We sell teaching kits to schools and university labs from our catalogue, and control teachers keep asking for a double inverted pendulum: a powered cart on a straight track, carrying two rods hinged one to the next, which the student's software has to keep standing. Please design one, controller included. Plan on 300 a year. Students should be able to see how the mechanism and the electronics work, and load their own code from a laptop.

It goes on ordinary lab benches in dry, heated rooms: flat boards 18 to 35 mm thick that overhang their frames by at least 80 mm. No drilling, and a teacher must be able to fix it without tools. Two groups share a bench, so whatever is fixed to it stays within 700 mm along the edge. The rods start out hanging and get swung up from either side. Upright, the tip should stand at least 350 mm above the bench so the class can see it. Stools get pushed under, so nothing may reach more than 400 mm below the bench top. The cart needs at least 350 mm of travel and has to get from rest to 1 m/s in 0.2 s. The whole kit stays under 4 kg, runs on a 12 V desk adapter and draws no more than 40 W. Student code goes wrong, so a runaway cart mustn't break anything at the end of the track, and there must be a stop that cuts the drive even when the processor has hung.

We're a small machining and sheet-metal shop. We have no moulding or casting, and two people put the kits together with hand tools.

---

**What the brief turns into**

Balancing sets the drive: 1 m/s in 0.2 s is 5 m/s². Swinging up sets the layout, because both rods must hang and turn past everything fixed. Student errors set the ends of the track: the worst case is a cart arriving at full motor speed.

**Where the rods can hang**

A tip 350 mm up needs rods of about that reach, and they need the same room below the pivot.

| Choice | Taken | Rejected, and why |
|---|---|---|
| Hanging room | Low track at the bench edge, rods swinging in front | Track on pillars: the pivot would stand over 377 mm up, and 16 N of drive would rock it with 6 N m |
| Drive | Toothed belt | Screw of 10 mm lead: 6,000 rpm for 1 m/s |
| Guide | Two round rods, 66 mm apart | One narrow carriage: the overhanging rods twist it |
| Angle sensing | Potentiometers in ball bearings | Incremental encoders: no dead band, but no angle at switch-on until they pass an index |

The lower pivot is 60 mm above the bench. The link spans 100 mm and the rod reaches 277 mm, so the tip stands at 437 mm and hangs 317 mm below the top. The link swings 71.5 mm in front of the rail's middle and the rod 108.5 mm, so they pass each other. The bench edge lies at 32 mm.

**Track and cart**

A 550 mm slotted profile, 40 x 20, is the backbone. Its end plates hold two 8 mm guide rods. With the pendulum in front, the front rod carries about 5 N at rest: 5 × 550³ / (48 × 206,000 × 201) = 0.4 mm at mid-span. I allow 24 N in a full swing, which gives 2 mm. The cart's bridge clears the rail by 3.5 mm. A 6 mm rod would bend 3.2 times as far and let it touch.

The cart is a 40 mm long bridge on two 45 mm ball bushes. It runs 404 mm between stops.

**Getting to 1 m/s**

A 12 V, 5.2:1 gear motor gives 0.17 N m at 2 A. A 20-tooth XL pulley has a pitch radius of 16.17 mm, so the belt pulls 10.5 N, or 16 N at the 3 A limit. Cart, pendulum and reflected rotor come to about 1 kg, and I allow 2.5 N for friction: (10.5 − 2.5) / 1 = 8 m/s². At 2 A the 2 Ω winding leaves 8 V, good for 733 rpm or 1.24 m/s, so this force lasts past 1 m/s. Unloaded, the cart reaches 1.86 m/s.

Both pulley axes stand at one height, with the belt's back level with the cart's top. The lower run is therefore parallel to the guide rods, and the 1117.6 mm loop (220 teeth) keeps its length wherever the cart stands. Drawing the motor bracket outward, up to 3 mm, tensions it. The idler turns on two 625 bearings. Its rear seat is 0.5 mm deeper than the bearing, so the axle bolt clamps spacers and inner rings without loading the balls.

**A runaway at the end stop**

½ × 1 × 1.86² = 1.7 J. Two rubber bumpers, 10 mm thick, meet tabs on the idler cheeks at the left. Another two meet the motor bracket's screw heads at the right. I estimate 4.5 mm of squeeze and 1.1 kN per pair.

**Free pivots**

Each pivot is the sensor's own shaft with a 10 mm square hub. The sensor reads 345 degrees. A flat on the shaft clocks the hub so that the middle of the dead band lies 90 degrees or more from both upright and hanging. Friction may reach 3 mN m. The 63 g rod has its centre 136 mm out, so friction equals its weight torque at 3 / 84 = 0.036 rad, or 2 degrees of lean.

**Holding on to the bench**

Two clamps have 46 mm between jaws. The nut's head takes 1.5 mm and the pad 5 mm, which leaves 39.5 mm for the bench. A hand pushing 50 N at 46 mm on the sliding bar gives 2,300 / (0.16 × 8) = 1,800 N, with 0.16 as the usual torque factor. The web is 60 x 4 mm and stands 18 mm from the screw: 1,800 × 18 / 160 = 203 MPa in bending, against 355 MPa yield.

**Pieces for a machining and sheet-metal shop**

At 300 kits a year everything comes from bar, profile or sheet.

| Pieces | Material | Process and what it asks |
|---|---|---|
| Rail | 6063-T6 | Sawn profile; ends milled square |
| End plates | 6061-T6 | Laser blank; holes bored in one set-up |
| Guide rods | Hardened shaft steel | Cut, ends ground |
| Feet, idler cheeks | 304, 3 and 2 mm | Laser, bent; reliefs at the tabs |
| Clamp bodies, motor bracket | S355, 4 and 3 mm | Laser, bent; holes near bends drilled afterwards |
| Clamp screws, pads, bar balls | 11SMnPb30 | Turned |
| Tommy bars | C45 | Turned |
| Pulleys | 6061-T6 | Turned from toothed bar; 5052 flanges swaged on |
| Spacers | 6061-T6 | Turned |
| Cart, belt clamps, sensor bracket, hubs | 6061-T6 | Milled |
| Sensor plate | 6061-T6 | Laser, seat milled |
| Link, rod | 304 | Turned, flats milled |
| Bumpers | EPDM | Die-cut strip |
| Boards | FR4 | Etched and populated |
| Controller plates | Acrylic, 2 mm | Laser |

Bought: motor, palm button, sensors, belt, bushes, bearings, connectors, display, standoffs and fasteners.

**Electronics in view**

Three boards stand open between clear plates: power at the bottom, sensor inputs in the middle, processor on top. Two comparators end each driving pulse at 3 A without software. A latching palm button, 40 mm across, and a slide switch stand in series ahead of a transistor that removes the motor bridge's supply, so opening either, or pulling the button's plug, cuts the drive. A student in a hurry can miss the slide switch, small and on a board edge. The button therefore stands loose on the bench on a 0.8 m lead, its box 73 mm past the left end of the rods' sweep. Code is loaded over USB or a debug header. Chips, slide switch, USB and supply sockets aren't in the model yet.

**Leads that follow the cart**

Each sensor has a three-wire ribbon, led free from behind the track with slack for the full travel. A clip on the cart and a clamp on the upper bracket take the pull off the solder joints. A drag chain would add mass and friction to the cart.

**Putting it together**

1. Slide the nuts into the rail; fit bracket, motor and drive pulley.
2. Build the cart, idler and clamps on the bench.
3. Fit the rear cheek and idler, set the cart on, loop the belt, close with the front cheek.
4. Add end plates, guide rods and their set screws, then the clamps.
5. Clamp and tension the belt; add link, upper sensor and rod.
6. Stack the boards, set the palm button down past the left end of the sweep, plug in, and calibrate with the rods hanging.

The feet cover the guide rods' ends and set screws, so changing a rod means taking off both clamps first.

**Check against the brief**

| Target | Verdict |
|---|---|
| 300 a year, no moulding or casting | No moulding or casting; shop hours for 300 to be worked out |
| Two people, hand tools | Not shown: bearings, dowels and pulley flanges need a hand-lever press with punches, still to be made and tried |
| Software keeps both rods standing | To be simulated with the pivots' friction, then tried |
| Mechanism and boards visible; code from a laptop | In view: open track, clear plates; USB socket still to be drawn |
| Bench 18–35 mm, 80 mm overhang | Met: up to 39.5 mm; the bar reaches 62 mm in from the edge |
| No drilling, no tools | Met: clamp screws turn by hand |
| Within 700 mm | Met for what is fixed: 578 mm over screw heads, 593 mm with both bars slid outward; the moving rods sweep about 1,160 mm |
| Swing up from either side | The rods clear everything fixed; to be tested with the ribbon, which allows less than a turn each way; on one side the link crosses the lower sensor's 15-degree dead band, which the program must not take for a broken wire |
| Tip 350 mm up; 400 mm limit below | Met: 437 and 317 mm |
| Travel 350 mm | Met: 404 mm |
| 1 m/s in 0.2 s | 0.13 s worked out; to be tested |
| Under 4 kg | Missed with the screen: 3.3 kg estimated for the rig with its palm button, 2.1 kg for a front of 2 mm polycarbonate, 1.16 x 0.75 m, and 1.4 kg of ballast 0.3 m behind the bench edge, twice what balances that front 0.1 m outside it, make 6.8 kg; to be weighed with the screen's ends and desk adapter |
| 12 V, 40 W | 3.2 A, 38 W worked out; to be measured, since the 3 A motor limit may run only 4 % high |
| Runaway does no damage | Missed on paper: half of 1.1 kN, about 5 mm from the bend, puts 550 × 5 / 9.3 = 296 MPa on each 14 x 2 mm stop tab, over the 210 MPa or so at which 304 yields; cheeks of 3 mm would bring it to 131 MPa, then to be tested |
| Stop independent of the processor | Met in the circuit: no software stands between the contacts and the transistor |

Weak spots, all still open:

- A link that keeps going over the top winds its ribbon and must be turned back by hand; it needs a slip ring or a turn limit outside the student's code.
- Friction in the pivots may leave a small steady wobble; the simulation must set its limit.
- At friction 0.2 the top jaws hold 2 × 1,800 × 0.2 = 720 N, so a 1.1 kN blow may shift the rig slightly. Longer, softer bumpers must bring it under 720 N; 54 mm of travel is spare. The slot screws need the same test.
- The ribbon loops close to the clamps behind the upper sensor and must be dressed tightly; they need a tie on the sensor.
- Only 0.3 to 0.4 mm of metal separates the sensor screws' holes from the pilot recess, in both the sensor plate and the sensor bracket; if milling tears it, the recess must run into the holes.
- The rods sweep unguarded in front of the bench and past the ends of the track, so students must stand clear and two rigs on one bench need about 1,300 mm each while running, palm button included. A clear screen, resting unfixed on the bench with ballast at its back against tipping over the edge, and ending within 400 mm below the bench top, must close off the front and both ends of the sweep. Questions to the buyer: may the screen's weight come on top of the 4 kg, and where a bench is too short for two sweeps, can the groups take turns?

Guarding the sweep is missed so far: the model that follows lacks the screen, whose stand on the bench, ends and stiffness have still to be worked out. No kit may go to a school until it is in.

design.py (build123d, millimetres) builds the pieces and their assembly, and ends with product, the parts list, where each made piece names the folder of its shop programs. Its other words: bodies: what moves as one, the first standing still; joins: how the copies of a body hold; joints: a tree, each at 0 in the pose drawn; holds_by: the pair that keeps a setting, or hand, or load; stops: copies that meet at the end of a range; couples: gears, screws, belts and cables; cables: drawn only; order: each copy with the way it comes from, and how far; show: about six seconds of the product at work; stands: false if it is held, hung or bolted down; mounted: what a wall, door or bench holds; beside: lies by the product; bends: pressed aside as the other moves; edge: stands at a table's edge; in_place: wound, tied or threaded where it sits; yearly: how many are made in a year; spec: the ratings, loads, sizes and flows of such a product; drives: what moves each axis; tools: tool points with their payload. Part 1 of 3:

FILE: design.py
"""Linear double inverted pendulum for teaching control: belt-driven cart, two free pivots, table clamps and controller."""
import math

from build123d import *


# ---------------------------------------------------------------- pose
CART_X = -29
LINK_LEAN = 3
ROD_LEAN = 2.5

# ---------------------------------------------------------------- threads
PITCH = {2: 0.4, 2.5: 0.45, 3: 0.5, 4: 0.7, 5: 0.8, 8: 1.25}
CLEAR = {2: 2.2, 2.5: 2.7, 3: 3.4, 4: 4.5, 5: 5.5}
KEY = {2.5: 1.5, 3: 2, 4: 2.5, 5: 3}  # hexagon keys of button heads
CAP_D = {4: 7, 5: 8.5}  # heads of cap screws
LEAD_IN, REAM_STOCK = 0.3, 0.2
LOCK_WASHER_T = 1.2  # DIN 7980 M4

# ---------------------------------------------------------------- track; here and below, heights count from the table's top
RAIL_L, RAIL_W, RAIL_H, RAIL_R = 550, 40, 20, 1.5  # 20-series profile, slot 6
RAIL_Z = 23
RAIL_TOP = RAIL_Z + RAIL_H / 2
SLOT_Y = 10
SLOT_MOUTH, SLOT_LIP, SLOT_W, SLOT_SIDE, SLOT_DEEP, SLOT_BEVEL = 6.2, 1.6, 11, 3.4, 6.1, 0.5
SLOT_FLOOR = SLOT_W - 2 * (SLOT_DEEP - SLOT_SIDE)
VOID_W, VOID_H = 5.4, 16.4
CORE_D, CORE_THREAD = 4.2, 15
END_W, END_H, END_T, END_R = 80, 20, 5, 2
GUIDE_D, GUIDE_Y = 8, 33
GUIDE_FIT = 0.01  # g6
GUIDE_END_PLAY, GUIDE_CHAMFER, GUIDE_SCREW_L = 1, 0.5, 5  # the rods pass through the end plates and are locked from below
GUIDE_L = RAIL_L + 2 * END_T - GUIDE_END_PLAY
DOWEL_D, DOWEL_L, DOWEL_SEAT, DOWEL_DRILL = 2, 6, 3.2, 3.7  # ISO 2338, pressed into the end plate
DOWEL_HOLE, DOWEL_DEEP = 2.02, 5  # it slides into the rail
DOWEL_INSET = (RAIL_H - SLOT_W) / 4
DOWELS = [(side * (RAIL_W / 2 - DOWEL_INSET), RAIL_H / 2 - DOWEL_INSET) for side in (-1, 1)]

# ---------------------------------------------------------------- feet and table clamps
THICK, THICK_BEND = 3, 3
FOOT_L, FOOT_R = 68, 3
FOOT_X = RAIL_L / 2 + END_T + THICK
CLAMP_T, CLAMP_BEND = 4, 4
FOOT_H = RAIL_TOP - CLAMP_T
CLAMP_X, CLAMP_W, CLAMP_H, CLAMP_R = 246, 60, 54, 3
CLAMP_Y = -END_W / 2
TOP_JAW, LOW_JAW = 62, 42
CLAMP_BOLT_X, CLAMP_BOLT_Y = 25, 27
CLAMP_BOLTS = [(x, y) for x in (-CLAMP_BOLT_X, CLAMP_BOLT_X) for y in (-CLAMP_BOLT_Y, 0)]
SPINDLE_Y = -20  # under the table
NUT_D, NUT_HEAD_D, NUT_HEAD_T, NUT_L, NUT_THREAD, NUT_NECK = 11, 16, 1.5, 13.5, 8, 9  # M8 knurled rivet nut, 10.9 before setting swells it
NUT_Z = 2 * CLAMP_T - CLAMP_H
TOOL_HOLE = 22  # in the top jaw, under the foot: passes the nut setter's nose, the pad and its screw's driver
TABLE_T = 21
SPINDLE_D, SPINDLE_L, SPINDLE_THREAD, SPINDLE_CHAMFER = 8, 78, 62, 0.8
SPIGOT_D, SPIGOT_L, SPIGOT_THREAD, SPIGOT_DRILL = 5, 2.5, 7, 9
PAD_D, PAD_T, PAD_FLOOR, PAD_BORE, PAD_RECESS, PAD_CHAMFER = 16, 5, 2.3, 5.2, 8, 0.5
SPINDLE_Z = -TABLE_T - PAD_T
BAR_D, BAR_HOLE, BAR_DROP, BAR_L = 4, 4.2, 73, 46
BAR_STUD, BAR_RELIEF_D, BAR_RELIEF = 4.5, 2.3, 1.1  # M3
BALL_D, BALL_FACE, BALL_CROWN = 9, 4, 4.4
BALL_THREAD, BALL_DRILL = 5.3, 6.3

# ---------------------------------------------------------------- cart
CART_L, CART_W, CART_BOTTOM, CART_TOP = 40, 88, 14, 41  # the legs pass 3 over the foot screws
CART_GAP, BRIDGE_T, CART_EDGE = 46, 4.5, 0.3  # the bridge clears the rail by 3.5; a full swing at mid-span dips its front by 2 at most
BUSH_D, BUSH_L, BUSH_PLAY = 15, 45, 0.04  # LM8LUU
BUSH_SCREW_X = 12
BUSH_SCREWS = [(x, y) for x in (-BUSH_SCREW_X, BUSH_SCREW_X) for y in (-GUIDE_Y, GUIDE_Y)]
BUMPER_T, BUMPER_W, BUMPER_H = 10, 12, 6  # 90 Shore A; a runaway at full speed, 1.7 J, squeezes a pair by 4.5 at most, with 1.1 kN
LEFT_BUMPER_Y = 20  # this pair meets the cheeks' tabs
RIGHT_BUMPER_Y = 11.5  # this pair meets the heads of the motor bracket's two near screws
WIRE_D, WIRE_PITCH, WIRE_GRIP = 1.3, 1.5, 1.1  # clip and clamp squeeze the ribbon's insulation
CLIP_L, CLIP_W, CLIP_H, CLIP_GAP_W, CLIP_BASE = 15, 11, 3.6, 6, 0.8
CLIP_Y = 26
PLATE_T, PLATE_CORNER, PLATE_ABOVE = 3, 11, 18
PLATE_SCREW_X, PLATE_SCREW_Z = 15, 33.5
PLATE_THREAD, PLATE_DRILL = 6.5, 8.5

# ---------------------------------------------------------------- belt drive
BELT_PITCH, BELT_W, BELT_TEETH = 5.08, 9.5, 220  # 440XL037
BELT_BACK, BELT_LAND, BELT_TOOTH_H, BELT_TOOTH_TIP, BELT_TOOTH_ROOT = 0.776, 0.254, 1.27, 1.39, 2.57
BELT_T = BELT_BACK + BELT_LAND + BELT_TOOTH_H
TEETH, FLANK_ANGLE, BACKLASH = 20, 25, 0.5  # XL pulley stock with involute grooves, ISO 5294
MODULE = BELT_PITCH / math.pi
PITCH_R = TEETH * MODULE / 2
TIP_R, ROOT_R = PITCH_R - BELT_LAND, PITCH_R - 1.25 * MODULE
FACE_W = 11
FLANGE_D, FLANGE_T, FLANGE_SEAT, FLANGE_PLAY = 36, 1.2, 28, 0.3
SWAGE_D, SWAGE_T, SWAGE_STOCK, SWAGE_PUNCH_D = 29, 0.4, 0.8, 27
PULLEY_HALF = FACE_W / 2 + FLANGE_T + SWAGE_STOCK
DRIVE_HUB_D, DRIVE_HUB_END, DRIVE_SCREW_AT = 22, 16, 12
IDLER_HUB_D, IDLER_HUB_END = 27, 15
IDLER_BORE, IDLER_RELIEF_D, IDLER_RELIEF = 8.5, 13, 0.5  # the bore centres the inner spacer
BEARING_BORE, BEARING_D, BEARING_W = 5, 16, 5  # 625
BEARING_SEAT = 15.99  # N7
SPACER_D, SPACER_BORE, SPACER_LEAD_IN = 8, 5.2, 0.4
LONG_SPACER = RAIL_W / 2 - PULLEY_HALF
SHORT_SPACER = RAIL_W / 2 - IDLER_HUB_END
IDLER_X, IDLER_Z = -253, CART_TOP + BELT_BACK + PITCH_R
MOTOR_X, MOTOR_Y, MOTOR_Z = 255, 23, IDLER_Z  # both axes at one height, so that the belt lies parallel to the guide rods
GRIP_L, GRIP_W, GRIP_T, GRIP_SCREW_Y = 36, 8, 3.5, 11
GRIP_X = 3 * BELT_PITCH
GRIP_ROOM, GRIP_SQUEEZE, GRIP_RIB_W, GRIP_RIB_H, GRIP_CORNER = 13, 0.2, 2.2, 1, 1.5
GRIP_SCREWS = [(x, y) for x in (-GRIP_X, GRIP_X) for y in (-GRIP_SCREW_Y, GRIP_SCREW_Y)]
THIN = 2
CHEEK_X, CHEEK_W, CHEEK_BOTTOM, CHEEK_TOP, CHEEK_R = -250, 48, 15, 67, 4
CHEEK_SCREW_X, AXLE_HOLE = 17, 5.3
CHEEK_SPARE_HOLES = [(20, 32, 4), (15, 28, 2), (15, 18.5, 2)]  # unused: x, height over the slot, diameter
TAB_Z, TAB_H, TAB_L, TAB_BEND = 41, 14, 12, 2  # the stop tab, bent inward between the cheeks
TAB_ROOT = CHEEK_W / 2 - THIN - TAB_BEND
BRACKET_W, BRACKET_FOOT, BRACKET_R, BRACKET_SCREW_X = 38, 41, 2, 13.5
BRACKET_SCREWS = [(x, y) for x in (-BRACKET_SCREW_X, BRACKET_SCREW_X) for y in (-SLOT_Y, SLOT_Y)]

# ---------------------------------------------------------------- gear motor: 36 mm planetary face
MOTOR_D, GEARBOX_L, CAN_L = 36, 26, 57
MOTOR_BOSS_D, MOTOR_BOSS_H, MOTOR_PCD, MOTOR_THREAD = 22, 2.5, 28, 7
MOTOR_SHAFT_D, MOTOR_SHAFT_L, MOTOR_FLAT, MOTOR_FLAT_L = 8, 20, 1, 15
MOTOR_BOSS_HOLE = 22.3
NECK_D, NECK_L, TAG_R, TAG_L = 20, 10, 14.5, 5
ENCODER_W, ENCODER_L, ENCODER_PLUG_AT = 30, 21, 8
TIE_AT, TIE_BUNDLE, TIE_W, TIE_T = (-33, 0, -100), 5, 2.5, 1  # round the three leads beside the encoder's plug
MOTOR_TORQUE, MOTOR_PEAK, MOTOR_RPM = 0.17, 0.26, 1100  # N m at 2 A and at the 3 A limit, and the speed unloaded

# ---------------------------------------------------------------- angle sensor: WDD35 servo-mount face
SENSOR_D, SENSOR_L, SENSOR_NECK_D = 36.5, 23, 33.3
SENSOR_STEPS = (1.4, 3.8, 5.7, 16.3, 21)  # behind the mounting face: flange, groove, barrel, band, cover
PILOT_D, PILOT_H, SENSOR_PCD, SENSOR_THREAD = 22, 1.5, 26, 5
SENSOR_HOLES = (0, 120, 180, 240)
LOWER_SENSOR_TURN, BAND_TURNS = 60, (120, -40)
PLATE_HOLES = [a + LOWER_SENSOR_TURN for a in SENSOR_HOLES if a != 180]  # the lower sensor sits on three of its four threads
SENSOR_SHAFT_D, SENSOR_SHAFT_L, SHAFT_FIT = 6, 16.5, 0.02
SHAFT_FLAT, SHAFT_FLAT_L = 0.5, 4  # square to the wiper, and closed toward the tip
TERMINALS, TERMINAL_AT, TERMINAL_R = (282, 300, 318), 14, 22.5
SENSOR_ROOM_D, SENSOR_FLOOR, SENSOR_BEARING_D, SENSOR_BEARING_W = 31, 10, 12, 4
WINDOW_D, PILOT_RECESS, PILOT_LEAD_IN, SENSOR_SCREW_HOLE = 20, 1.7, 0.1, 3.2

# ---------------------------------------------------------------- pendulum
PIVOT_Z, LINK_SPAN, ROD_REACH, ROD_D = 60, 100, 277, 6
HUB_W, HUB_L, HUB_STANDOFF, HUB_ROD_AT, HUB_SCREW_AT, HUB_EDGE = 10, 29, 5, 22.5, 7.5, 0.3
HUB_BORE_L = SENSOR_SHAFT_L - HUB_STANDOFF  # the shaft stops on the bore's floor
LOCK_SCREW_GAP = 5.5
SOCKET_L, ROD_FIT, ROD_FLAT, ROD_FLAT_L, ROD_LAND = 9.2, 0.03, 0.5, 3.6, 1.2  # a flat for each screw; the land between them keeps a loose bar in
LAND_AT = SOCKET_L - ROD_FLAT_L - ROD_LAND / 2
HEAD_W, HEAD_T, HEAD_DROP, HEAD_FOOT_H, HEAD_FOOT_L, HEAD_LINK_AT = 37, 4, 36, 12, 16, 9.5
HEAD_SCREW_GAP = 4.5
HOLDER_X, HOLDER_L, HOLDER_H, HOLDER_SLOT_W, HOLDER_OFFSET = 10.5, 8, 2.6, 4.6, 2.7  # ribbon clamp behind the foot; slot and screw lie either side of its middle
HOLDER_THREAD, HOLDER_DRILL = 6.5, 8
HOLDER_SCREW_AT = (HOLDER_X, HEAD_FOOT_H / 2 - HEAD_DROP - HOLDER_OFFSET)
LINK_L = LINK_SPAN - HEAD_DROP - HUB_W / 2
ROD_L = ROD_REACH - HUB_W / 2

# ---------------------------------------------------------------- controller
STACK_AT, STACK_TURN = (-74, 240), -9
BOARD_W, BOARD_D, BOARD_T, BOARD_R = 48, 62, 1.6, 3
POSTS = [(x * (BOARD_W / 2 - BOARD_R), y * (BOARD_D / 2 - BOARD_R)) for x in (-1, 1) for y in (-1, 1)]
ACRYLIC_T, STACK_FOOT = 2, 1.4
LOW_POST, TALL_POST, TOP_POST, POST_STUD = 5, 11, 6, 4
DRIVER_Z = STACK_FOOT + ACRYLIC_T + LOW_POST
SENSOR_BOARD_Z = DRIVER_Z + BOARD_T + TALL_POST
CONTROL_Z = SENSOR_BOARD_Z + BOARD_T + TALL_POST
COVER_Z = CONTROL_Z + BOARD_T + TOP_POST
DISPLAY_Z = CONTROL_Z + BOARD_T + TALL_POST
KEY_GAP_W, KEY_GAP_D = 35, 12
PIN_PITCH, PIN_W, PIN_HOLE, SOCKET_H = 2.54, 0.64, 1, 8.5
LOGIC_PINS, LOGIC_AT = 16, (-21, 0)
POWER_PINS, POWER_AT = 8, (-6.5, -28)
DISPLAY_AT, DISPLAY_W, DISPLAY_D, DISPLAY_T = (3, 4), 27, 28, 1.2  # 0.96 inch OLED module
DISPLAY_HOLES = [(x * (DISPLAY_W / 2 - 2), y * (DISPLAY_D / 2 - 2)) for x in (-1, 1) for y in (-1, 1)]
DISPLAY_PINS, DISPLAY_PIN_Y = 4, 12.5
DISPLAY_SOCKET_AT = (DISPLAY_AT[0], DISPLAY_AT[1] + DISPLAY_PIN_Y)
DISPLAY_POST_AT = (DISPLAY_AT[0] + DISPLAY_HOLES[0][0], DISPLAY_AT[1] + DISPLAY_HOLES[0][1])
XH_PITCH, XH_HOLE, XH_BACK, XH_FLOOR, XH_MOUTH, XH_END, XH_H, XH_AXIS = 2.5, 0.95, 2.2, 3.4, 9.2, 11.2, 6.1, 3  # JST XH, side entry
XH_Y = BOARD_D / 2 - XH_MOUTH
JACK_AT, JACK_PEG, JACK_PEG_D = (12.3, -15), 9, 1.6  # 5.5 x 2.1 barrel socket
MOTOR_SOCKET_X, LOWER_SOCKET_X, UPPER_SOCKET_X, ENCODER_SOCKET_X = 10, -12.2, -1.1, 11.2
XT_PITCH, XT_HOLE, XT_PEG_HOLE, XT_PEG_X, XT_PEG_Y = 5, 1.9, 1, 5.5, 5  # XT30, side entry
XT_W, XT_H, XT_BACK, XT_SHOULDER, XT_NOSE, XT_END, XT_PIN_D = 10, 5.2, 4, 8, 14, 19, 2
XT_Y = BOARD_D / 2 - XT_SHOULDER - 1
DEBUG_PINS, DEBUG_AT = 4, (-10, -25.5)  # SWD
STOP_SOCKET_X = -8  # on the driver board, beside the motor's socket
STOP_AT, STOP_W, STOP_H, STOP_WALL, STOP_ENTRY = (-680, 100), 68, 45, 3, 12  # the rods sweep as far as x = -573
STOP_HOLE, STOP_BLOCK, STOP_COLLAR_D, STOP_COLLAR, STOP_HEAD_D, STOP_HEAD = 22, 25, 28, 8, 40, 14

UP = (Align.CENTER, Align.CENTER, Align.MIN)
DOWN = (Align.CENTER, Align.CENTER, Align.MAX)


def polar(radius, degrees):
    return radius * math.cos(math.radians(degrees)), radius * math.sin(math.radians(degrees))


def row(count, pitch):
    return [(k - (count - 1) / 2) * pitch for k in range(count)]


def half_section(*points):
    """The outline of a round piece, as (radius, z)."""
    with BuildSketch(Plane.XZ) as section:
        with BuildLine():
            Polyline(*points, close=True)
        make_face()
    return section.sketch


def ring(outside, bore, width):
    with BuildPart() as piece:
        Cylinder(outside / 2, width, align=UP)
        Hole(bore / 2)
    return piece.part


def seat(d, depth, lead_in=LEAD_IN):
    """Sinks a flat-bottomed bore with a chamfered mouth at each current place."""
    Cylinder(d / 2, depth, align=DOWN, mode=Mode.SUBTRACT)
    Cone(d / 2, d / 2 + lead_in, lead_in, align=DOWN, mode=Mode.SUBTRACT)


def bent_section(plane, outside, inside, thickness, radius):
    """The edge of a bent sheet, from the corners of its two faces."""
    with BuildSketch(plane) as section:
        with BuildLine():
            FilletPolyline(*outside, radius=radius + thickness)
            FilletPolyline(*inside, radius=radius)
            Line(outside[0], inside[0])
            Line(outside[-1], inside[-1])
        make_face()
    return section.sketch


# ================================================================ track
def rail_outlines():
    """Half of a T-slot from its mouth to its floor as (across, depth), the slots' mouths as (y, z, angle), and the middle void."""
    slot = [(SLOT_MOUTH / 2 + SLOT_BEVEL, 0), (SLOT_MOUTH / 2, SLOT_BEVEL), (SLOT_MOUTH / 2, SLOT_LIP), (SLOT_W / 2, SLOT_LIP), (SLOT_W / 2, SLOT_SIDE), (SLOT_FLOOR / 2, SLOT_DEEP)]
    mouths = [(-SLOT_Y, -RAIL_H / 2, 0), (SLOT_Y, -RAIL_H / 2, 0), (RAIL_W / 2, 0, 90), (SLOT_Y, RAIL_H / 2, 180), (-SLOT_Y, RAIL_H / 2, 180), (-RAIL_W / 2, 0, 270)]
    quarter = [(SLOT_DEEP, SLOT_FLOOR / 2), (SLOT_SIDE, SLOT_W / 2), (VOID_W / 2, SLOT_W / 2), (VOID_W / 2, VOID_H / 2)]
    half = quarter + [(-y, z) for y, z in quarter[::-1]]
    return slot, mouths, half + [(-y, -z) for y, z in half]


def make_rail():
    slot, mouths, void = rail_outlines()
    with BuildPart() as rail:
        with BuildSketch(Plane.YZ):
            RectangleRounded(RAIL_W, RAIL_H, RAIL_R)
            with Locations(*[Location((y, z), angle) for y, z, angle in mouths]):
                Polygon(*slot, *[(-u, depth) for u, depth in slot[::-1]], align=None, mode=Mode.SUBTRACT)
            Polygon(*void, align=None, mode=Mode.SUBTRACT)
            with Locations((-SLOT_Y, 0), (SLOT_Y, 0)):
                Circle(CORE_D / 2, mode=Mode.SUBTRACT)
        extrude(amount=RAIL_L / 2, both=True)
        with Locations(*[Plane((end * RAIL_L / 2, y, 0), z_dir=(end, 0, 0)) for end in (-1, 1) for y in (-SLOT_Y, SLOT_Y)]):
            Cylinder(5 / 2, CORE_THREAD, align=DOWN, mode=Mode.SUBTRACT)
        with Locations(*[Plane((end * RAIL_L / 2, y, z), z_dir=(end, 0, 0)) for end in (-1, 1) for y, z in DOWELS]):
            seat(DOWEL_HOLE, DOWEL_DEEP)
    return rail.part


def make_end_plate():
    """z = 0 is the face that bears on the rail."""
    with BuildPart() as plate:
        with BuildSketch():
            RectangleRounded(END_W, END_H, END_R)
        extrude(amount=-END_T)
        with Locations((-SLOT_Y, 0), (SLOT_Y, 0)):
            Hole(CLEAR[5] / 2)
        with Locations(*DOWELS):
            CounterBoreHole((DOWEL_D - REAM_STOCK) / 2, DOWEL_D / 2, DOWEL_SEAT, DOWEL_DRILL)
        with Locations(*[Plane((y, 0, z), z_dir=(0, 0, way)) for y in (-GUIDE_Y, GUIDE_Y) for z, way in ((0, 1), (-END_T, -1))]):
            seat(GUIDE_D, END_T)
        with Locations(*[Plane((y, 0, -END_T / 2), z_dir=(0, -1, 0)) for y in (-GUIDE_Y, GUIDE_Y)]):
            Cylinder(2.5 / 2, END_H / 2, align=UP, mode=Mode.SUBTRACT)
    return plate.part


def make_guide_rod():
    with BuildPart() as rod:
        Cylinder((GUIDE_D - GUIDE_FIT) / 2, GUIDE_L)
        chamfer(rod.edges().filter_by(GeomType.CIRCLE), GUIDE_CHAMFER)
    return rod.part


def foot_holes():
    """Each foot has the clamp's holes on both sides, so that one piece serves both ends."""
    return [(FOOT_X - CLAMP_X + x, y) for x in (-CLAMP_BOLT_X, CLAMP_BOLT_X) for y in (-CLAMP_BOLT_Y, 0, CLAMP_BOLT_Y)]


def make_foot():
    with BuildPart() as foot:
        edge = bent_section(Plane.XZ, [(0, FOOT_H), (0, 0), (FOOT_L, 0)], [(THICK, FOOT_H), (THICK, THICK), (FOOT_L, THICK)], THICK, THICK_BEND)
        extrude(edge, amount=END_W / 2, both=True)
        fillet(foot.edges().filter_by(Axis.X).group_by(Axis.Z)[-1] + foot.edges().filter_by(Axis.Z).group_by(Axis.X)[-1], FOOT_R)
        with Locations(*foot_holes()):
            Hole(CLEAR[4] / 2)
        with BuildSketch(Plane.YZ):
            with Locations((-SLOT_Y, RAIL_Z - CLAMP_T), (SLOT_Y, RAIL_Z - CLAMP_T)):
                Circle(CLEAR[5] / 2)
        extrude(amount=THICK, mode=Mode.SUBTRACT)
    return foot.part


# ================================================================ table clamp
def make_clamp_body():
    """The origin is the middle of the top front corner."""
    outside = [(TOP_JAW, 0), (0, 0), (0, -CLAMP_H), (LOW_JAW, -CLAMP_H)]
    inside = [(TOP_JAW, -CLAMP_T), (CLAMP_T, -CLAMP_T), (CLAMP_T, CLAMP_T - CLAMP_H), (LOW_JAW, CLAMP_T - CLAMP_H)]
    with BuildPart() as body:
        extrude(bent_section(Plane.YZ, outside, inside, CLAMP_T, CLAMP_BEND), amount=CLAMP_W / 2, both=True)
        fillet([e for e in body.edges().filter_by(Axis.Z) if e.center().Y > LOW_JAW / 2], CLAMP_R)
        with Locations(*[(x, y - CLAMP_Y) for x, y in CLAMP_BOLTS]):
            Hole(4 / 2, CLAMP_T)
        with Locations((0, SPINDLE_Y - CLAMP_Y)):
            Hole(TOOL_HOLE / 2, CLAMP_T)
        with Locations((0, SPINDLE_Y - CLAMP_Y, -CLAMP_H)):
            Cylinder(NUT_D / 2, CLAMP_T, align=UP, mode=Mode.SUBTRACT)
    return body.part


def make_clamp_screw():
    """z = 0 is the shoulder that carries the pad."""
    with BuildPart() as screw:
        Cylinder(SPINDLE_D / 2, SPINDLE_L, align=DOWN)
        chamfer(screw.edges().filter_by(GeomType.CIRCLE), SPINDLE_CHAMFER)
        Cylinder(SPIGOT_D / 2, SPIGOT_L, align=UP)
        chamfer(screw.edges().group_by(Axis.Z)[-1], LEAD_IN)
        with Locations((0, 0, SPIGOT_L)):
            CounterBoreHole((3 - PITCH[3]) / 2, 3 / 2, SPIGOT_THREAD, SPIGOT_DRILL)
        with Locations((0, 0, -BAR_DROP)):
            Cylinder(BAR_HOLE / 2, 2 * SPINDLE_D, rotation=(0, 90, 0), mode=Mode.SUBTRACT)
    return screw.part


def make_clamp_pad():
    with BuildPart() as pad:
        Cylinder(PAD_D / 2, PAD_T, align=UP)
        chamfer(pad.edges().filter_by(GeomType.CIRCLE), PAD_CHAMFER)
        with Locations((0, 0, PAD_T)):
            CounterBoreHole(PAD_BORE / 2, PAD_RECESS / 2, PAD_T - PAD_FLOOR)
    return pad.part


def make_tommy_bar():
    shoulder, end = BAR_L / 2, BAR_L / 2 + BAR_STUD
    half = [(BAR_D / 2, shoulder), (BAR_RELIEF_D / 2, shoulder), (BAR_RELIEF_D / 2, shoulder + BAR_RELIEF), (3 / 2, shoulder + BAR_RELIEF), (3 / 2, end - LEAD_IN), (3 / 2 - LEAD_IN, end), (0, end)]
    with BuildPart() as bar:
        revolve(half_section(*half, *[(r, -z) for r, z in half[::-1]]), Axis.Z)
    return bar.part


def make_bar_ball():
    with BuildPart() as ball:
        Sphere(BALL_D / 2)
        split(bisect_by=Plane.XY.offset(BALL_FACE), keep=Keep.BOTTOM)
        split(bisect_by=Plane.XY.offset(-BALL_CROWN), keep=Keep.TOP)  # parting face
        with Locations((0, 0, BALL_FACE)):
            CounterBoreHole((3 - PITCH[3]) / 2, 3 / 2, BALL_THREAD, BALL_DRILL)
    return ball.part


# ================================================================ belt drive
def cheek_outline():
    """The cheek's flat face, with the notch from which the tab is bent; the origin lies on the rail's side slot."""
    with BuildSketch() as outline:
        with Locations((0, (CHEEK_TOP + CHEEK_BOTTOM) / 2 - RAIL_Z)):
            RectangleRounded(CHEEK_W, CHEEK_TOP - CHEEK_BOTTOM, CHEEK_R)
        with Locations((CHEEK_W / 2, TAB_Z - RAIL_Z)):
            Rectangle(CHEEK_W - 2 * TAB_ROOT, TAB_H, mode=Mode.SUBTRACT)
            with GridLocations(0, TAB_H + THIN, 1, 2):
                SlotCenterToCenter(CHEEK_W - 2 * TAB_ROOT, THIN, mode=Mode.SUBTRACT)  # bend reliefs
        for x, y, d in [(-CHEEK_SCREW_X, 0, CLEAR[4]), (CHEEK_SCREW_X, 0, CLEAR[4]), (IDLER_X - CHEEK_X, IDLER_Z - RAIL_Z, AXLE_HOLE), *CHEEK_SPARE_HOLES]:
            with Locations((x, y)):
                Circle(d / 2, mode=Mode.SUBTRACT)
    return outline.sketch


def make_idler_cheek():
    """The front one; z = 0 bears on the rail."""
    outside = [(TAB_ROOT - THIN, THIN), (CHEEK_W / 2, THIN), (CHEEK_W / 2, THIN - TAB_L)]
    inside = [(TAB_ROOT - THIN, 0), (CHEEK_W / 2 - THIN, 0), (CHEEK_W / 2 - THIN, THIN - TAB_L)]
    with BuildPart() as cheek:
        extrude(cheek_outline(), amount=THIN)
        extrude(bent_section(Plane.XZ.offset(RAIL_Z - TAB_Z), outside, inside, THIN, TAB_BEND), amount=TAB_H / 2, both=True)
        fillet(cheek.edges().filter_by(Axis.X).group_by(Axis.Z)[0], THIN)
    return cheek.part


def make_rear_cheek():
    with BuildPart() as cheek:
        mirror(make_idler_cheek(), about=Plane.XY)
    return cheek.part


def make_motor_bracket():
    """The origin lies on the rail's top, in the face that carries the motor."""
    height = MOTOR_Z - RAIL_TOP
    with BuildPart() as bracket:
        edge = bent_section(Plane.YZ, [(0, height), (0, 0), (-BRACKET_FOOT, 0)], [(-THICK, height), (-THICK, THICK), (-BRACKET_FOOT, THICK)], THICK, THICK_BEND)
        extrude(edge, amount=BRACKET_W / 2, both=True)
        fillet(bracket.edges().filter_by(Axis.Z).group_by(Axis.Y)[0], BRACKET_R)
        with Locations(*[(x, y - MOTOR_Y) for x, y in BRACKET_SCREWS]):
            Hole(CLEAR[4] / 2)
        with Locations(Plane((0, 0, height), x_dir=(1, 0, 0), z_dir=(0, -1, 0))):
            Cylinder(BRACKET_W / 2, THICK, align=UP)
            Cylinder(MOTOR_BOSS_HOLE / 2, THICK, align=UP, mode=Mode.SUBTRACT)
            with PolarLocations(MOTOR_PCD / 2, 4):
                Cylinder(CLEAR[3] / 2, THICK, align=UP, mode=Mode.SUBTRACT)
    return bracket.part


def pulley_grooves():
    """The involute grooves of an XL pulley; a tooth lies on the x axis."""
    base = PITCH_R * math.cos(math.radians(FLANK_ANGLE))

    def flank(radius, side):
        unrolled = [math.tan(a) - a for a in (math.acos(min(base / radius, 1)), math.radians(FLANK_ANGLE))]
        return polar(radius, side * math.degrees((BELT_PITCH / 2 + BACKLASH) / (2 * PITCH_R) + unrolled[0] - unrolled[1]))

    with BuildSketch() as groove:
        with BuildLine():
            for side in (-1, 1):
                Line(flank(ROOT_R, side), flank(base, side))
                ThreePointArc(flank(base, side), flank((base + PITCH_R) / 2, side), flank(PITCH_R, side))
            ThreePointArc(flank(ROOT_R, -1), (ROOT_R, 0), flank(ROOT_R, 1))
            Line(flank(PITCH_R, -1), flank(PITCH_R, 1))
        make_face()
    with BuildSketch() as grooves:
        with PolarLocations(0, TEETH, 180 / TEETH):
            add(groove.sketch)
    return grooves.sketch


def pulley_body(hub_d, hub_end, swaged):
    """Teeth about z = 0, a flange seat on each side with its swaged lip, and the hub."""
    with BuildPart() as body:
        Cylinder(hub_d / 2, hub_end, align=UP)
        chamfer(body.edges().group_by(Axis.Z)[-1], LEAD_IN)
        Cylinder(FLANGE_SEAT / 2, 2 * PULLEY_HALF)
        Cylinder(TIP_R, FACE_W)
        extrude(pulley_grooves(), amount=FACE_W / 2, both=True, mode=Mode.SUBTRACT)
        if swaged:
            with Locations(*[side.offset(PULLEY_HALF - SWAGE_STOCK) for side in (Plane.XY, Plane.YX)]):
                add(ring(SWAGE_D, SWAGE_PUNCH_D, SWAGE_STOCK), mode=Mode.SUBTRACT)
                add(ring(SWAGE_D, SWAGE_PUNCH_D, SWAGE_T))
    return body.part


def make_drive_pulley(swaged=True):
    with BuildPart() as pulley:
        add(pulley_body(DRIVE_HUB_D, DRIVE_HUB_END, swaged))
        with Locations((0, 0, DRIVE_HUB_END)):
            CounterSinkHole(MOTOR_SHAFT_D / 2, MOTOR_SHAFT_D / 2 + LEAD_IN, counter_sink_angle=90)
        with Locations(*[Plane((0, 0, DRIVE_SCREW_AT), z_dir=way) for way in ((1, 0, 0), (0, 1, 0))]):
            Cylinder(4 / 2, DRIVE_HUB_D, align=UP, mode=Mode.SUBTRACT)
    return pulley.part


def make_idler_pulley(swaged=True):
    with BuildPart() as pulley:
        add(pulley_body(IDLER_HUB_D, IDLER_HUB_END, swaged))
        Hole(IDLER_BORE / 2)
        with Locations(Plane.XY.offset(IDLER_HUB_END)):
            seat(BEARING_SEAT, BEARING_W)
            Hole(IDLER_RELIEF_D / 2, BEARING_W + IDLER_RELIEF)  # the shoulder touches the outer ring only
        with Locations(Plane.YX.offset(PULLEY_HALF)):
            seat(BEARING_SEAT, BEARING_W + IDLER_RELIEF)  # this bearing stops on the spacer, so the bolt doesn't load the balls
    return pulley.part


def make_pulley_flange():
    with BuildPart() as flange:
        Cylinder(FLANGE_D / 2, FLANGE_T, align=UP)
        Hole((FLANGE_SEAT + FLANGE_PLAY) / 2)
    return flange.part


def spacer(length):
    with BuildPart() as sleeve:
        Cylinder(SPACER_D / 2, length, align=UP)
        with Locations(Plane.XY.offset(length), Plane.YX):
            seat(SPACER_BORE, length, SPACER_LEAD_IN)
    return sleeve.part


def make_long_spacer():
    return spacer(LONG_SPACER)


def make_short_spacer():
    return spacer(SHORT_SPACER)


# The belt's pitch line, counter-clockwise from the cart's middle: to the drive pulley, back over the top, and round the idler.
TO_DRIVE = MOTOR_X - CART_X
OFF_DRIVE = TO_DRIVE + math.pi * PITCH_R
TO_IDLER = OFF_DRIVE + MOTOR_X - IDLER_X
OFF_IDLER = TO_IDLER + math.pi * PITCH_R
BELT_L = OFF_IDLER + CART_X - IDLER_X  # 1117.6, wherever the cart stands
BELT_STEP = BELT_L / BELT_TEETH


def on_belt(s, out):
    """The point s along the pitch line and out outside it."""
    x, meets, leaves, angle = (MOTOR_X, TO_DRIVE, OFF_DRIVE, -90) if s < TO_IDLER else (IDLER_X, TO_IDLER, OFF_IDLER, 90)
    wrapped = min(max(s, meets), leaves)
    angle += math.degrees((wrapped - meets) / PITCH_R)
    return Vector(x, IDLER_Z) + Vector(polar(PITCH_R + out, angle)) + Vector(polar(s - wrapped, angle + 90))


def groove_turn(meets, angle):
    """How far a pulley stands turned for its grooves to take the belt, which meets it at that length and angle."""
    return angle + math.degrees((BELT_STEP / 2 - meets) % BELT_STEP / PITCH_R) - 180 / TEETH


def make_belt():
    tooth = [(-BELT_TOOTH_ROOT / 2, 0), (-BELT_TOOTH_TIP / 2, BELT_TOOTH_H), (BELT_TOOTH_TIP / 2, BELT_TOOTH_H), (BELT_TOOTH_ROOT / 2, 0)]
    with BuildPart() as belt:
        with BuildSketch():
            with Locations(((IDLER_X + MOTOR_X) / 2, IDLER_Z)):
                SlotCenterToCenter(MOTOR_X - IDLER_X, 2 * (PITCH_R + BELT_BACK))
            Polygon(*[on_belt((k + 0.5) * BELT_STEP + u, -BELT_LAND - depth) for k in range(BELT_TEETH) for u, depth in tooth], align=None, mode=Mode.SUBTRACT)
        extrude(amount=BELT_W / 2, both=True)
    return belt.part


# ================================================================ cart
PLATE_SCREWS = [(-PLATE_SCREW_X, PLATE_SCREW_Z), (PLATE_SCREW_X, PLATE_SCREW_Z), (0, RAIL_Z)]


def make_cart():
    with BuildPart() as cart:
        with Locations((0, 0, CART_BOTTOM)):
            Box(CART_L, CART_W, CART_TOP - CART_BOTTOM, align=UP)
            chamfer(cart.edges().filter_by(Axis.Z, reverse=True), CART_EDGE)
            Box(CART_L, CART_GAP, CART_TOP - CART_BOTTOM - BRIDGE_T, align=UP, mode=Mode.SUBTRACT)
        with Locations(*[Plane((CART_L / 2, y, RAIL_Z), z_dir=(1, 0, 0)) for y in (-GUIDE_Y, GUIDE_Y)]):
            CounterSinkHole(BUSH_D / 2, BUSH_D / 2 + LEAD_IN, counter_sink_angle=90)
        with Locations(*[(x, y, CART_TOP) for x, y in BUSH_SCREWS + GRIP_SCREWS]):
            Cylinder(3 / 2, CART_TOP - RAIL_Z, align=DOWN, mode=Mode.SUBTRACT)
        with Locations(*[Plane((x, -CART_W / 2, z), z_dir=(0, -1, 0)) for x, z in PLATE_SCREWS]):
            CounterBoreHole((3 - PITCH[3]) / 2, 3 / 2, PLATE_THREAD, PLATE_DRILL)
    return cart.part


def make_belt_clamp():
    """z = 0 bears on the cart; the rib stands between two teeth."""
    depth = BELT_T - GRIP_SQUEEZE
    with BuildPart() as clamp:
        with BuildSketch():
            SlotOverall(GRIP_L, GRIP_W, rotation=90)
        extrude(amount=GRIP_T)
        Box(GRIP_W, GRIP_ROOM, depth - GRIP_RIB_H, align=UP, mode=Mode.SUBTRACT)
        with BuildSketch():
            with GridLocations(GRIP_W + GRIP_RIB_W, 0, 2, 1):
                RectangleRounded(GRIP_W, GRIP_ROOM, GRIP_CORNER)
        extrude(amount=depth, mode=Mode.SUBTRACT)
        with GridLocations(0, 2 * GRIP_SCREW_Y, 1, 2):
            Hole(CLEAR[3] / 2)
    return clamp.part


def make_bumper():
    with BuildPart() as bumper:
        Box(BUMPER_H, BUMPER_W, BUMPER_T, align=UP)
    return bumper.part


def make_sensor_plate():
    """The origin lies on the pivot, in the face that carries the sensor."""
    with BuildPart() as plate:
        with BuildSketch() as outline:
            with Locations((0, PLATE_ABOVE)):
                Rectangle(CART_L, PLATE_ABOVE + PIVOT_Z - CART_BOTTOM, align=(Align.CENTER, Align.MAX))
            chamfer(outline.vertices().group_by(Axis.Y)[-1], PLATE_CORNER)
        extrude(amount=PLATE_T)
        Hole(WINDOW_D / 2)
        with Locations(Plane.YX):
            seat(PILOT_D, PILOT_RECESS, PILOT_LEAD_IN)
        with Locations(*[polar(SENSOR_PCD / 2, a) for a in PLATE_HOLES]):
            Hole(SENSOR_SCREW_HOLE / 2)
        with Locations(*[(x, z - PIVOT_Z) for x, z in PLATE_SCREWS]):
            Hole(CLEAR[3] / 2)
    return plate.part


# ================================================================ pendulum
HUB_SCREW_WAYS = [(-1, 0, 0), (0, -1, 0)]  # one screw on the shaft's flat; a set screw square to it stops the hub rocking


def make_hub():
    """z runs along the sensor's shaft, y along the rod."""
    with BuildPart() as hub:
        Box(HUB_W, HUB_W, HUB_L, align=UP)
        chamfer(hub.edges().group_by(Axis.Z)[0] + hub.edges().group_by(Axis.Z)[-1], HUB_EDGE)
        with Locations(Plane.YX):
            seat(SENSOR_SHAFT_D, HUB_BORE_L)
        with Locations(Plane((0, HUB_W / 2, HUB_ROD_AT), z_dir=(0, 1, 0))):
            seat(ROD_D, SOCKET_L)
        with Locations(*[(0, y, HUB_ROD_AT) for y in row(2, LOCK_SCREW_GAP)]):
            Cylinder(2.5 / 2, HUB_W, align=UP, mode=Mode.SUBTRACT)
        with Locations(*[Plane((0, 0, HUB_SCREW_AT), z_dir=way) for way in HUB_SCREW_WAYS]):
            Cylinder(3 / 2, HUB_W, align=UP, mode=Mode.SUBTRACT)
    return hub.part


def pendulum_bar(length, ends):
    """A bar up from z = 0. Each held end is (z of its socket's mouth, the way that it points, the side of its flats)."""
    with BuildPart() as bar:
        Cylinder(ROD_D / 2, length, align=UP)
        for z, way, _ in ends:
            with Locations((0, 0, z + way * SOCKET_L / 2)):
                Cylinder((ROD_D - ROD_FIT) / 2, SOCKET_L)
        chamfer(bar.edges().group_by(Axis.Z)[0] + bar.edges().group_by(Axis.Z)[-1], LEAD_IN)
        for z, way, side in ends:
            with Locations(*[(0, side * (ROD_D - ROD_FLAT), z + way * (LAND_AT + u)) for u in row(2, ROD_FLAT_L + ROD_LAND)]):
                Box(ROD_D, ROD_D, ROD_FLAT_L, mode=Mode.SUBTRACT)
    return bar.part


LINK_ENDS, ROD_ENDS = [(0, -1, -1), (LINK_L, 1, 1)], [(0, -1, -1)]


def make_link():
    return pendulum_bar(LINK_L, LINK_ENDS)


def make_pendulum_rod():
    return pendulum_bar(ROD_L, ROD_ENDS)


LINK_SCREWS = [LAND_AT - HEAD_DROP + y for y in row(2, HEAD_SCREW_GAP)]


def make_sensor_bracket():
    """The origin lies on the upper pivot, in the face that carries the sensor."""
    with BuildPart() as bracket:
        with BuildSketch():
            Circle(HEAD_W / 2)
            Rectangle(HEAD_W, HEAD_DROP, align=(Align.CENTER, Align.MAX))
        extrude(amount=HEAD_T)
        with Locations((0, HEAD_FOOT_H / 2 - HEAD_DROP)):
            Box(HEAD_W, HEAD_FOOT_H, HEAD_FOOT_L, align=DOWN)
        Hole(WINDOW_D / 2)
        with Locations(Plane.YX):
            seat(PILOT_D, PILOT_RECESS, PILOT_LEAD_IN)
        with Locations(*[polar(SENSOR_PCD / 2, a) for a in SENSOR_HOLES]):
            Hole(SENSOR_SCREW_HOLE / 2)
        with Locations(Plane((0, -HEAD_DROP, -HEAD_LINK_AT), z_dir=(0, -1, 0))):
            seat(ROD_D, SOCKET_L)
        with Locations(*[(0, y, -HEAD_LINK_AT) for y in LINK_SCREWS]):
            Cylinder(3 / 2, HEAD_FOOT_L, align=DOWN, mode=Mode.SUBTRACT)
        with Locations(Plane((*HOLDER_SCREW_AT, -HEAD_FOOT_L), z_dir=(0, 0, -1))):
            CounterBoreHole((2.5 - PITCH[2.5]) / 2, 2.5 / 2, HOLDER_THREAD, HOLDER_DRILL)
    return bracket.part


# ================================================================ controller
def pins_along_x(at, count, pitch=PIN_PITCH):
    return [(at[0] + u, at[1]) for u in row(count, pitch)]


LOGIC_HOLES = [(LOGIC_AT[0], LOGIC_AT[1] + u) for u in row(LOGIC_PINS, PIN_PITCH)]
POWER_HOLES = pins_along_x(POWER_AT, POWER_PINS)


def deck(thickness, holes=()):
    """One level of the stack, with its four post holes; holes are (diameter, places)."""
    with BuildPart() as level:
        with BuildSketch():
            RectangleRounded(BOARD_W, BOARD_D, BOARD_R)
            for d, places in [(CLEAR[2.5], POSTS), *holes]:
                with Locations(*places):
                    Circle(d / 2, mode=Mode.SUBTRACT)
        extrude(amount=thickness)
    return level.part


def make_driver_board():
    pins, pegs = pins_along_x((MOTOR_SOCKET_X, XT_Y), 2, XT_PITCH), pins_along_x((MOTOR_SOCKET_X, XT_Y + XT_PEG_Y), 2, 2 * XT_PEG_X)
    return deck(BOARD_T, [(PIN_HOLE, POWER_HOLES), (XT_HOLE, pins), (XT_PEG_HOLE, pegs), (XH_HOLE, pins_along_x((STOP_SOCKET_X, XH_Y), 2, XH_PITCH)), (JACK_PEG_D, [(JACK_AT[0] + JACK_PEG, JACK_AT[1])])])


def make_sensor_board():
    sockets = [p for x, count in ((LOWER_SOCKET_X, 3), (UPPER_SOCKET_X, 3), (ENCODER_SOCKET_X, 4)) for p in pins_along_x((x, XH_Y), count, XH_PITCH)]
    return deck(BOARD_T, [(PIN_HOLE, POWER_HOLES + LOGIC_HOLES), (XH_HOLE, sockets)])


def make_control_board():
    return deck(BOARD_T, [(PIN_HOLE, LOGIC_HOLES + pins_along_x(DISPLAY_SOCKET_AT, DISPLAY_PINS) + pins_along_x(DEBUG_AT, DEBUG_PINS)), (CLEAR[2], [DISPLAY_POST_AT])])


def make_base_plate():
    return deck(ACRYLIC_T)


def make_cover_plate():
    with BuildPart() as cover:
        add(deck(ACRYLIC_T))
        with BuildSketch():
            with Locations((0, -BOARD_D / 2)):
                RectangleRounded(KEY_GAP_W, 2 * KEY_GAP_D, 2)  # opening for the keys and the debug header
            with Locations(DISPLAY_SOCKET_AT):
                RectangleRounded(DISPLAY_PINS * PIN_PITCH + 2, PIN_PITCH + 2, 1)
            with Locations(DISPLAY_POST_AT):
                Circle(3)
        extrude(amount=ACRYLIC_T, mode=Mode.SUBTRACT)
    return cover.part


# ================================================================ bought units
def make_gear_motor():
    """z = 0 is the mounting face; the encoder's box closes the rear."""
    rear = GEARBOX_L + CAN_L
    with BuildPart() as motor:
        for start, length in ((0, GEARBOX_L - 5), (GEARBOX_L - 5, 5), (GEARBOX_L, CAN_L)):
            with Locations((0, 0, -start)):
                barrel = Cylinder(MOTOR_D / 2, length, align=DOWN, mode=Mode.PRIVATE)
            add(barrel.chamfer(0.4, None, barrel.edges().filter_by(GeomType.CIRCLE)))
        Cylinder(MOTOR_BOSS_D / 2, MOTOR_BOSS_H, align=UP)
        with Locations((0, 0, -rear)):
            Cylinder(NECK_D / 2, NECK_L, align=DOWN)
            with GridLocations(0, 2 * TAG_R, 1, 2):
                Box(3, 0.6, TAG_L, align=DOWN)  # solder tags
        with BuildSketch(Plane.XY.offset(-rear - NECK_L)):
            RectangleRounded(ENCODER_W, ENCODER_W, 2)
        extrude(amount=-ENCODER_L)
        add(xh_room(4).moved(ENCODER_PLUG), mode=Mode.SUBTRACT)
        add(xh_pins(4, XH_FLOOR).moved(ENCODER_PLUG))
        with PolarLocations(MOTOR_PCD / 2, 4):
            Cylinder(3 / 2, MOTOR_THREAD, align=DOWN, mode=Mode.SUBTRACT)
        with Locations((0, 0, 2.5 - GEARBOX_L)):
            with PolarLocations(MOTOR_D / 2, 4, 15):
                Cylinder(1.3, 3, rotation=(0, 90, 0), mode=Mode.SUBTRACT)  # lock screws of the adapter ring
        with Locations((0, 0, MOTOR_BOSS_H)):
            Cylinder(MOTOR_SHAFT_D / 2 + 0.02, GEARBOX_L / 2, align=DOWN, mode=Mode.SUBTRACT)
    return motor.part


def make_motor_shaft():
    with BuildPart() as shaft:
        with Locations((0, 0, MOTOR_SHAFT_L)):
            Cylinder((MOTOR_SHAFT_D - SHAFT_FIT) / 2, MOTOR_SHAFT_L - MOTOR_BOSS_H + GEARBOX_L / 2, align=DOWN)
        chamfer(shaft.edges().group_by(Axis.Z)[-1], 0.5)
        with Locations((MOTOR_SHAFT_D - MOTOR_FLAT, 0, MOTOR_SHAFT_L)):
            Box(MOTOR_SHAFT_D, MOTOR_SHAFT_D, MOTOR_FLAT_L, align=DOWN, mode=Mode.SUBTRACT)
    return shaft.part


def terminal_planes():
    return [Plane((0, 0, -TERMINAL_AT), z_dir=(*polar(1, a), 0)) for a in TERMINALS]


def make_sensor_case():
    """z = 0 is the mounting face."""
    flange, groove, barrel, band, cover = SENSOR_STEPS
    full, neck, pilot, seat = SENSOR_D / 2, SENSOR_NECK_D / 2, (PILOT_D - 0.05) / 2, SENSOR_BEARING_D / 2
    with BuildPart() as case:
        outside = [(pilot, PILOT_H), (pilot, 0), (neck, 0), (neck, -flange), (full, -flange), (full, -groove), (neck, -groove), (neck, -barrel), (full, -barrel), (full, -band), (full - 0.6, -band), (full - 0.6, -cover), (neck, -cover), (neck, -SENSOR_L), (0, -SENSOR_L)]
        inside = [(0, -cover), (SENSOR_ROOM_D / 2, -cover), (SENSOR_ROOM_D / 2, -SENSOR_FLOOR), (seat, -SENSOR_FLOOR), (seat, 0.5), (3.5, 0.5), (3.5, PILOT_H)]
        revolve(half_section(*outside, *inside), Axis.Z)
        with Locations(*[polar(SENSOR_PCD / 2, a) for a in SENSOR_HOLES]):
            Cylinder(3 / 2, SENSOR_THREAD, align=DOWN, mode=Mode.SUBTRACT)
        with Locations(*terminal_planes()):
            Cylinder(1.2, TERMINAL_R, align=UP, mode=Mode.SUBTRACT)
    return case.part


def make_sensor_band():
    band, cover = SENSOR_STEPS[3:]
    with BuildPart() as ring:
        with Locations((0, 0, -band)):
            Cylinder(SENSOR_D / 2, cover - band, align=DOWN)
        with Locations((0, -SENSOR_D / 2 - 1.5, -(band + cover) / 2)):
            with GridLocations(4, 0, 2, 1):
                Box(1, 5, 4)  # lugs
            with Locations((0, -0.7)):
                Cylinder(0.8, 8, rotation=(0, 90, 0))  # draw screw
                with Locations((-3.3, 0)):
                    Cylinder(1.5, 1.6, rotation=(0, 90, 0))
        Hole(SENSOR_D / 2 - 0.6)
    return ring.part


def make_sensor_track():
    """The resistive ring on its carrier, with the three terminals."""
    with BuildPart() as track:
        with Locations((0, 0, -SENSOR_FLOOR)):
            Cylinder(SENSOR_ROOM_D / 2, 2, align=DOWN)
        Hole(4)
        with Locations(*terminal_planes()):
            with Locations((0, 0, SENSOR_ROOM_D / 2 - 2)):
                Cylinder(1.2, TERMINAL_R - SENSOR_ROOM_D / 2, align=UP)
                Cylinder(0.6, TERMINAL_R - SENSOR_ROOM_D / 2 + 2, align=UP)
        with Locations(*[(*polar(SENSOR_ROOM_D / 2 - 1.5, a), -SENSOR_FLOOR) for a in TERMINALS]):
            Cylinder(0.8, TERMINAL_AT - SENSOR_FLOOR, align=DOWN)
    return track.part


def make_sensor_shaft():
    with BuildPart() as shaft:
        with Locations((0, 0, SENSOR_SHAFT_L)):
            Cylinder((SENSOR_SHAFT_D - SHAFT_FIT) / 2, SENSOR_SHAFT_L + SENSOR_STEPS[3], align=DOWN)
        chamfer(shaft.edges().group_by(Axis.Z)[-1], LEAD_IN)
        with Locations((SHAFT_FLAT - SENSOR_SHAFT_D, 0, HUB_STANDOFF + HUB_SCREW_AT)):
            Box(SENSOR_SHAFT_D, SENSOR_SHAFT_D, SHAFT_FLAT_L, mode=Mode.SUBTRACT)
        with Locations((0, 0, -SENSOR_FLOOR)):
            Cylinder(3.6, 3, align=DOWN)  # collector
        with Locations((0, 5.5, -SENSOR_FLOOR - 3)):
            Box(3, 11, 1.5, align=DOWN)  # wiper
            with Locations((0, 4.5)):
                Box(2, 1, 1, align=UP)
    return shaft.part


def make_sensor_bearing():  # 6 x 12 x 4
    return ring(SENSOR_BEARING_D, SENSOR_SHAFT_D + SHAFT_FIT, SENSOR_BEARING_W)


def make_bearing_inner_ring():
    return ring(8.5, BEARING_BORE, BEARING_W)

def make_bearing_outer_ring():
    with BuildPart() as outer:
        add(ring(BEARING_D, 8.7, BEARING_W))
        with Locations((0, 0, 0), (0, 0, BEARING_W - 0.3)):
            Cylinder(6.8, 0.3, align=UP, mode=Mode.SUBTRACT)  # the shields lie below the rings' faces
    return outer.part


def make_ball_bush():
    with BuildPart() as bush:
        Cylinder(BUSH_D / 2, BUSH_L)
        chamfer(bush.edges().filter_by(GeomType.CIRCLE), 0.3)
        with Locations((0, 0, 16.4), (0, 0, -17.5)):
            add(ring(BUSH_D, 14.3, 1.1), mode=Mode.SUBTRACT)  # ring grooves
        with Locations((0, 0, BUSH_L / 2), (0, 0, -BUSH_L / 2)):
            Cylinder(6.1, 0.9, mode=Mode.SUBTRACT)  # end seals
        Hole((GUIDE_D + BUSH_PLAY) / 2)
    return bush.part


def make_cable_clip():
    with BuildPart() as clip:
        Box(CLIP_L, CLIP_W, CLIP_H, align=UP)
        chamfer(clip.edges().filter_by(Axis.X).group_by(Axis.Z)[-1], 1)
        with Locations((0, 0, CLIP_BASE)):
            Box(CLIP_L, CLIP_GAP_W, WIRE_GRIP, align=UP, mode=Mode.SUBTRACT)
    return clip.part


def make_ribbon_clamp():
    with BuildPart() as clamp:
        Box(HOLDER_L, HEAD_FOOT_H, HOLDER_H, align=UP)
        fillet(clamp.edges().filter_by(Axis.X).group_by(Axis.Z)[-1], 0.5)
        with Locations((0, -HOLDER_OFFSET)):
            Box(HOLDER_L, HOLDER_SLOT_W, WIRE_GRIP, align=UP, mode=Mode.SUBTRACT)
        with Locations((0, HOLDER_OFFSET)):
            Hole(CLEAR[2.5] / 2)
    return clamp.part


def make_cable_tie():
    """The bundle runs along x."""
    with BuildPart() as tie:
        Cylinder(TIE_BUNDLE / 2 + TIE_T, TIE_W, rotation=(0, 90, 0))
        with Locations((0, TIE_BUNDLE / 2)):
            Box(4.7, 3.6, 5, align=(Align.CENTER, Align.MIN, Align.CENTER))  # ratchet head
        Cylinder(TIE_BUNDLE / 2, 2 * TIE_W, rotation=(0, 90, 0), mode=Mode.SUBTRACT)
    return tie.part


def pin_header(count):
    """z = 0 bears on the board's underside; the pins point down."""
    with BuildPart() as header:
        Box(count * PIN_PITCH, PIN_PITCH, TALL_POST - SOCKET_H, align=DOWN)
        with Locations(*[(x, 0, 3) for x in row(count, PIN_PITCH)]):
            Box(PIN_W, PIN_W, 11.5, align=DOWN)
    return header.part


def pin_socket(count):
    with BuildPart() as socket:
        Box(count * PIN_PITCH, PIN_PITCH, SOCKET_H, align=UP)
        with GridLocations(PIN_PITCH, 0, count, 1):
            Box(PIN_W, PIN_W, 3, align=DOWN)
            with Locations((0, 0, SOCKET_H)):
                Box(PIN_W, PIN_W, 6.5, align=DOWN, mode=Mode.SUBTRACT)
    return socket.part


def xh_room(count):
    """The room in a socket for its keyed plug."""
    with BuildPart() as room:
        with Locations((0, XH_FLOOR, XH_AXIS)):
            Box((count - 1) * XH_PITCH + 3.2, XH_MOUTH - XH_FLOOR, 4.1, align=(Align.CENTER, Align.MIN, Align.CENTER))
            Box(1.8, XH_MOUTH - XH_FLOOR, XH_H - XH_AXIS, align=(Align.CENTER, Align.MIN, Align.MIN))
    return room.part


def xh_pins(count, start, width=PIN_W):
    with BuildPart() as pins:
        with Locations(*[(x, start, XH_AXIS) for x in row(count, XH_PITCH)]):
            Box(width, width, XH_MOUTH - 1 - start, rotation=(-90, 0, 0), align=UP)
    return pins.part


def xh_socket(count):
    """The origin is the middle of the pin row, on the board; the mouth looks along y."""
    with BuildPart() as socket:
        with Locations((0, XH_BACK)):
            Box((count - 1) * XH_PITCH + 4.9, XH_MOUTH - XH_BACK, XH_H, align=(Align.CENTER, Align.MIN, Align.MIN))
        add(xh_room(count), mode=Mode.SUBTRACT)
        add(xh_pins(count, -PIN_W / 2))
        with Locations(*[(x, 0, XH_AXIS) for x in row(count, XH_PITCH)]):
            Box(PIN_W, PIN_W, XH_AXIS + 3.4, align=DOWN)
    return socket.part


def xh_plug(count):
    with BuildPart() as plug:
        add(xh_room(count))
        with Locations((0, XH_MOUTH, XH_AXIS)):
            Box((count - 1) * XH_PITCH + 4.8, XH_END - XH_MOUTH, 4.1, align=(Align.CENTER, Align.MIN, Align.CENTER))
        add(xh_pins(count, XH_FLOOR, PIN_W - 0.04), mode=Mode.SUBTRACT)  # the contacts grip the pins
    return plug.part


def xt_body(start, end, wall=0.0):
    """A length of the XT30's section, so much smaller all round; one side is bevelled as its key."""
    with BuildPart() as body:
        with BuildSketch(Plane.XZ.offset(-start)) as section:
            with Locations((0, XT_H / 2)):
                Rectangle(XT_W - 2 * wall, XT_H - 2 * wall)
            chamfer(section.vertices().group_by(Axis.X)[0], 1.2)
        extrude(amount=start - end)
    return body.part


def xt_pins(start, end, d=XT_PIN_D):
    with BuildPart() as pins:
        with Locations(*[(x, start, XT_H / 2) for x in row(2, XT_PITCH)]):
            Cylinder(d / 2, end - start, rotation=(-90, 0, 0), align=UP)
    return pins.part


def make_motor_socket():
    """The origin is the middle of the pin row, on the board; the nose looks along y."""
    leg = XT_HOLE - 0.3
    with BuildPart() as socket:
        add([xt_body(XT_BACK, XT_SHOULDER), xt_body(XT_SHOULDER, XT_NOSE, 0.6), xt_pins(-XT_PIN_D / 2, XT_BACK)])
        add(xt_pins(XT_SHOULDER, XT_NOSE, XT_PIN_D - 0.04), mode=Mode.SUBTRACT)  # the contacts grip the pins
        with Locations((0, XT_PEG_Y, 0)):
            Box(2 * XT_PEG_X + 0.8, 2, 1, align=UP)
            with GridLocations(2 * XT_PEG_X, 0, 2, 1):
                Box(0.3, 0.7, 2.5, align=DOWN)
        with Locations(*[(x, 0, XT_H / 2) for x in row(2, XT_PITCH)]):
            Cylinder(leg / 2, XT_H, align=DOWN)
    return socket.part


def make_motor_plug():
    with BuildPart() as plug:
        add(xt_body(XT_SHOULDER, XT_END))
        add(xt_body(XT_SHOULDER, XT_NOSE + 0.2, 0.55), mode=Mode.SUBTRACT)
        add(xt_pins(XT_SHOULDER + 1, XT_NOSE + 1))
    return plug.part


ENCODER_PLUG = Plane((XH_MOUTH - ENCODER_W / 2, 0, XH_AXIS - GEARBOX_L - CAN_L - NECK_L - ENCODER_PLUG_AT), x_dir=(0, -1, 0), z_dir=(0, 0, -1)).location


def make_display():
    with BuildPart() as display:
        with BuildSketch():
            RectangleRounded(DISPLAY_W, DISPLAY_D, 1)
            with Locations(*DISPLAY_HOLES):
                Circle(CLEAR[2] / 2, mode=Mode.SUBTRACT)
        extrude(amount=DISPLAY_T)
        with Locations((0, 0, DISPLAY_T)):
            Box(26.7, 19.3, 1.4, align=UP)  # glass
        with Locations((0, DISPLAY_PIN_Y)):
            add(pin_header(DISPLAY_PINS))
    return display.part


def make_stop_box():
    """z = 0 stands on the table."""
    with BuildPart() as box:
        with BuildSketch():
            RectangleRounded(STOP_W, STOP_W, 4)
        extrude(amount=STOP_H)
        with Locations((0, 0, STOP_WALL)):
            Box(STOP_W - 2 * STOP_WALL, STOP_W - 2 * STOP_WALL, STOP_H - 2 * STOP_WALL, align=UP, mode=Mode.SUBTRACT)
        with Locations((0, 0, STOP_H)):
            Cylinder(STOP_HOLE / 2, STOP_WALL, align=DOWN, mode=Mode.SUBTRACT)
    return box.part
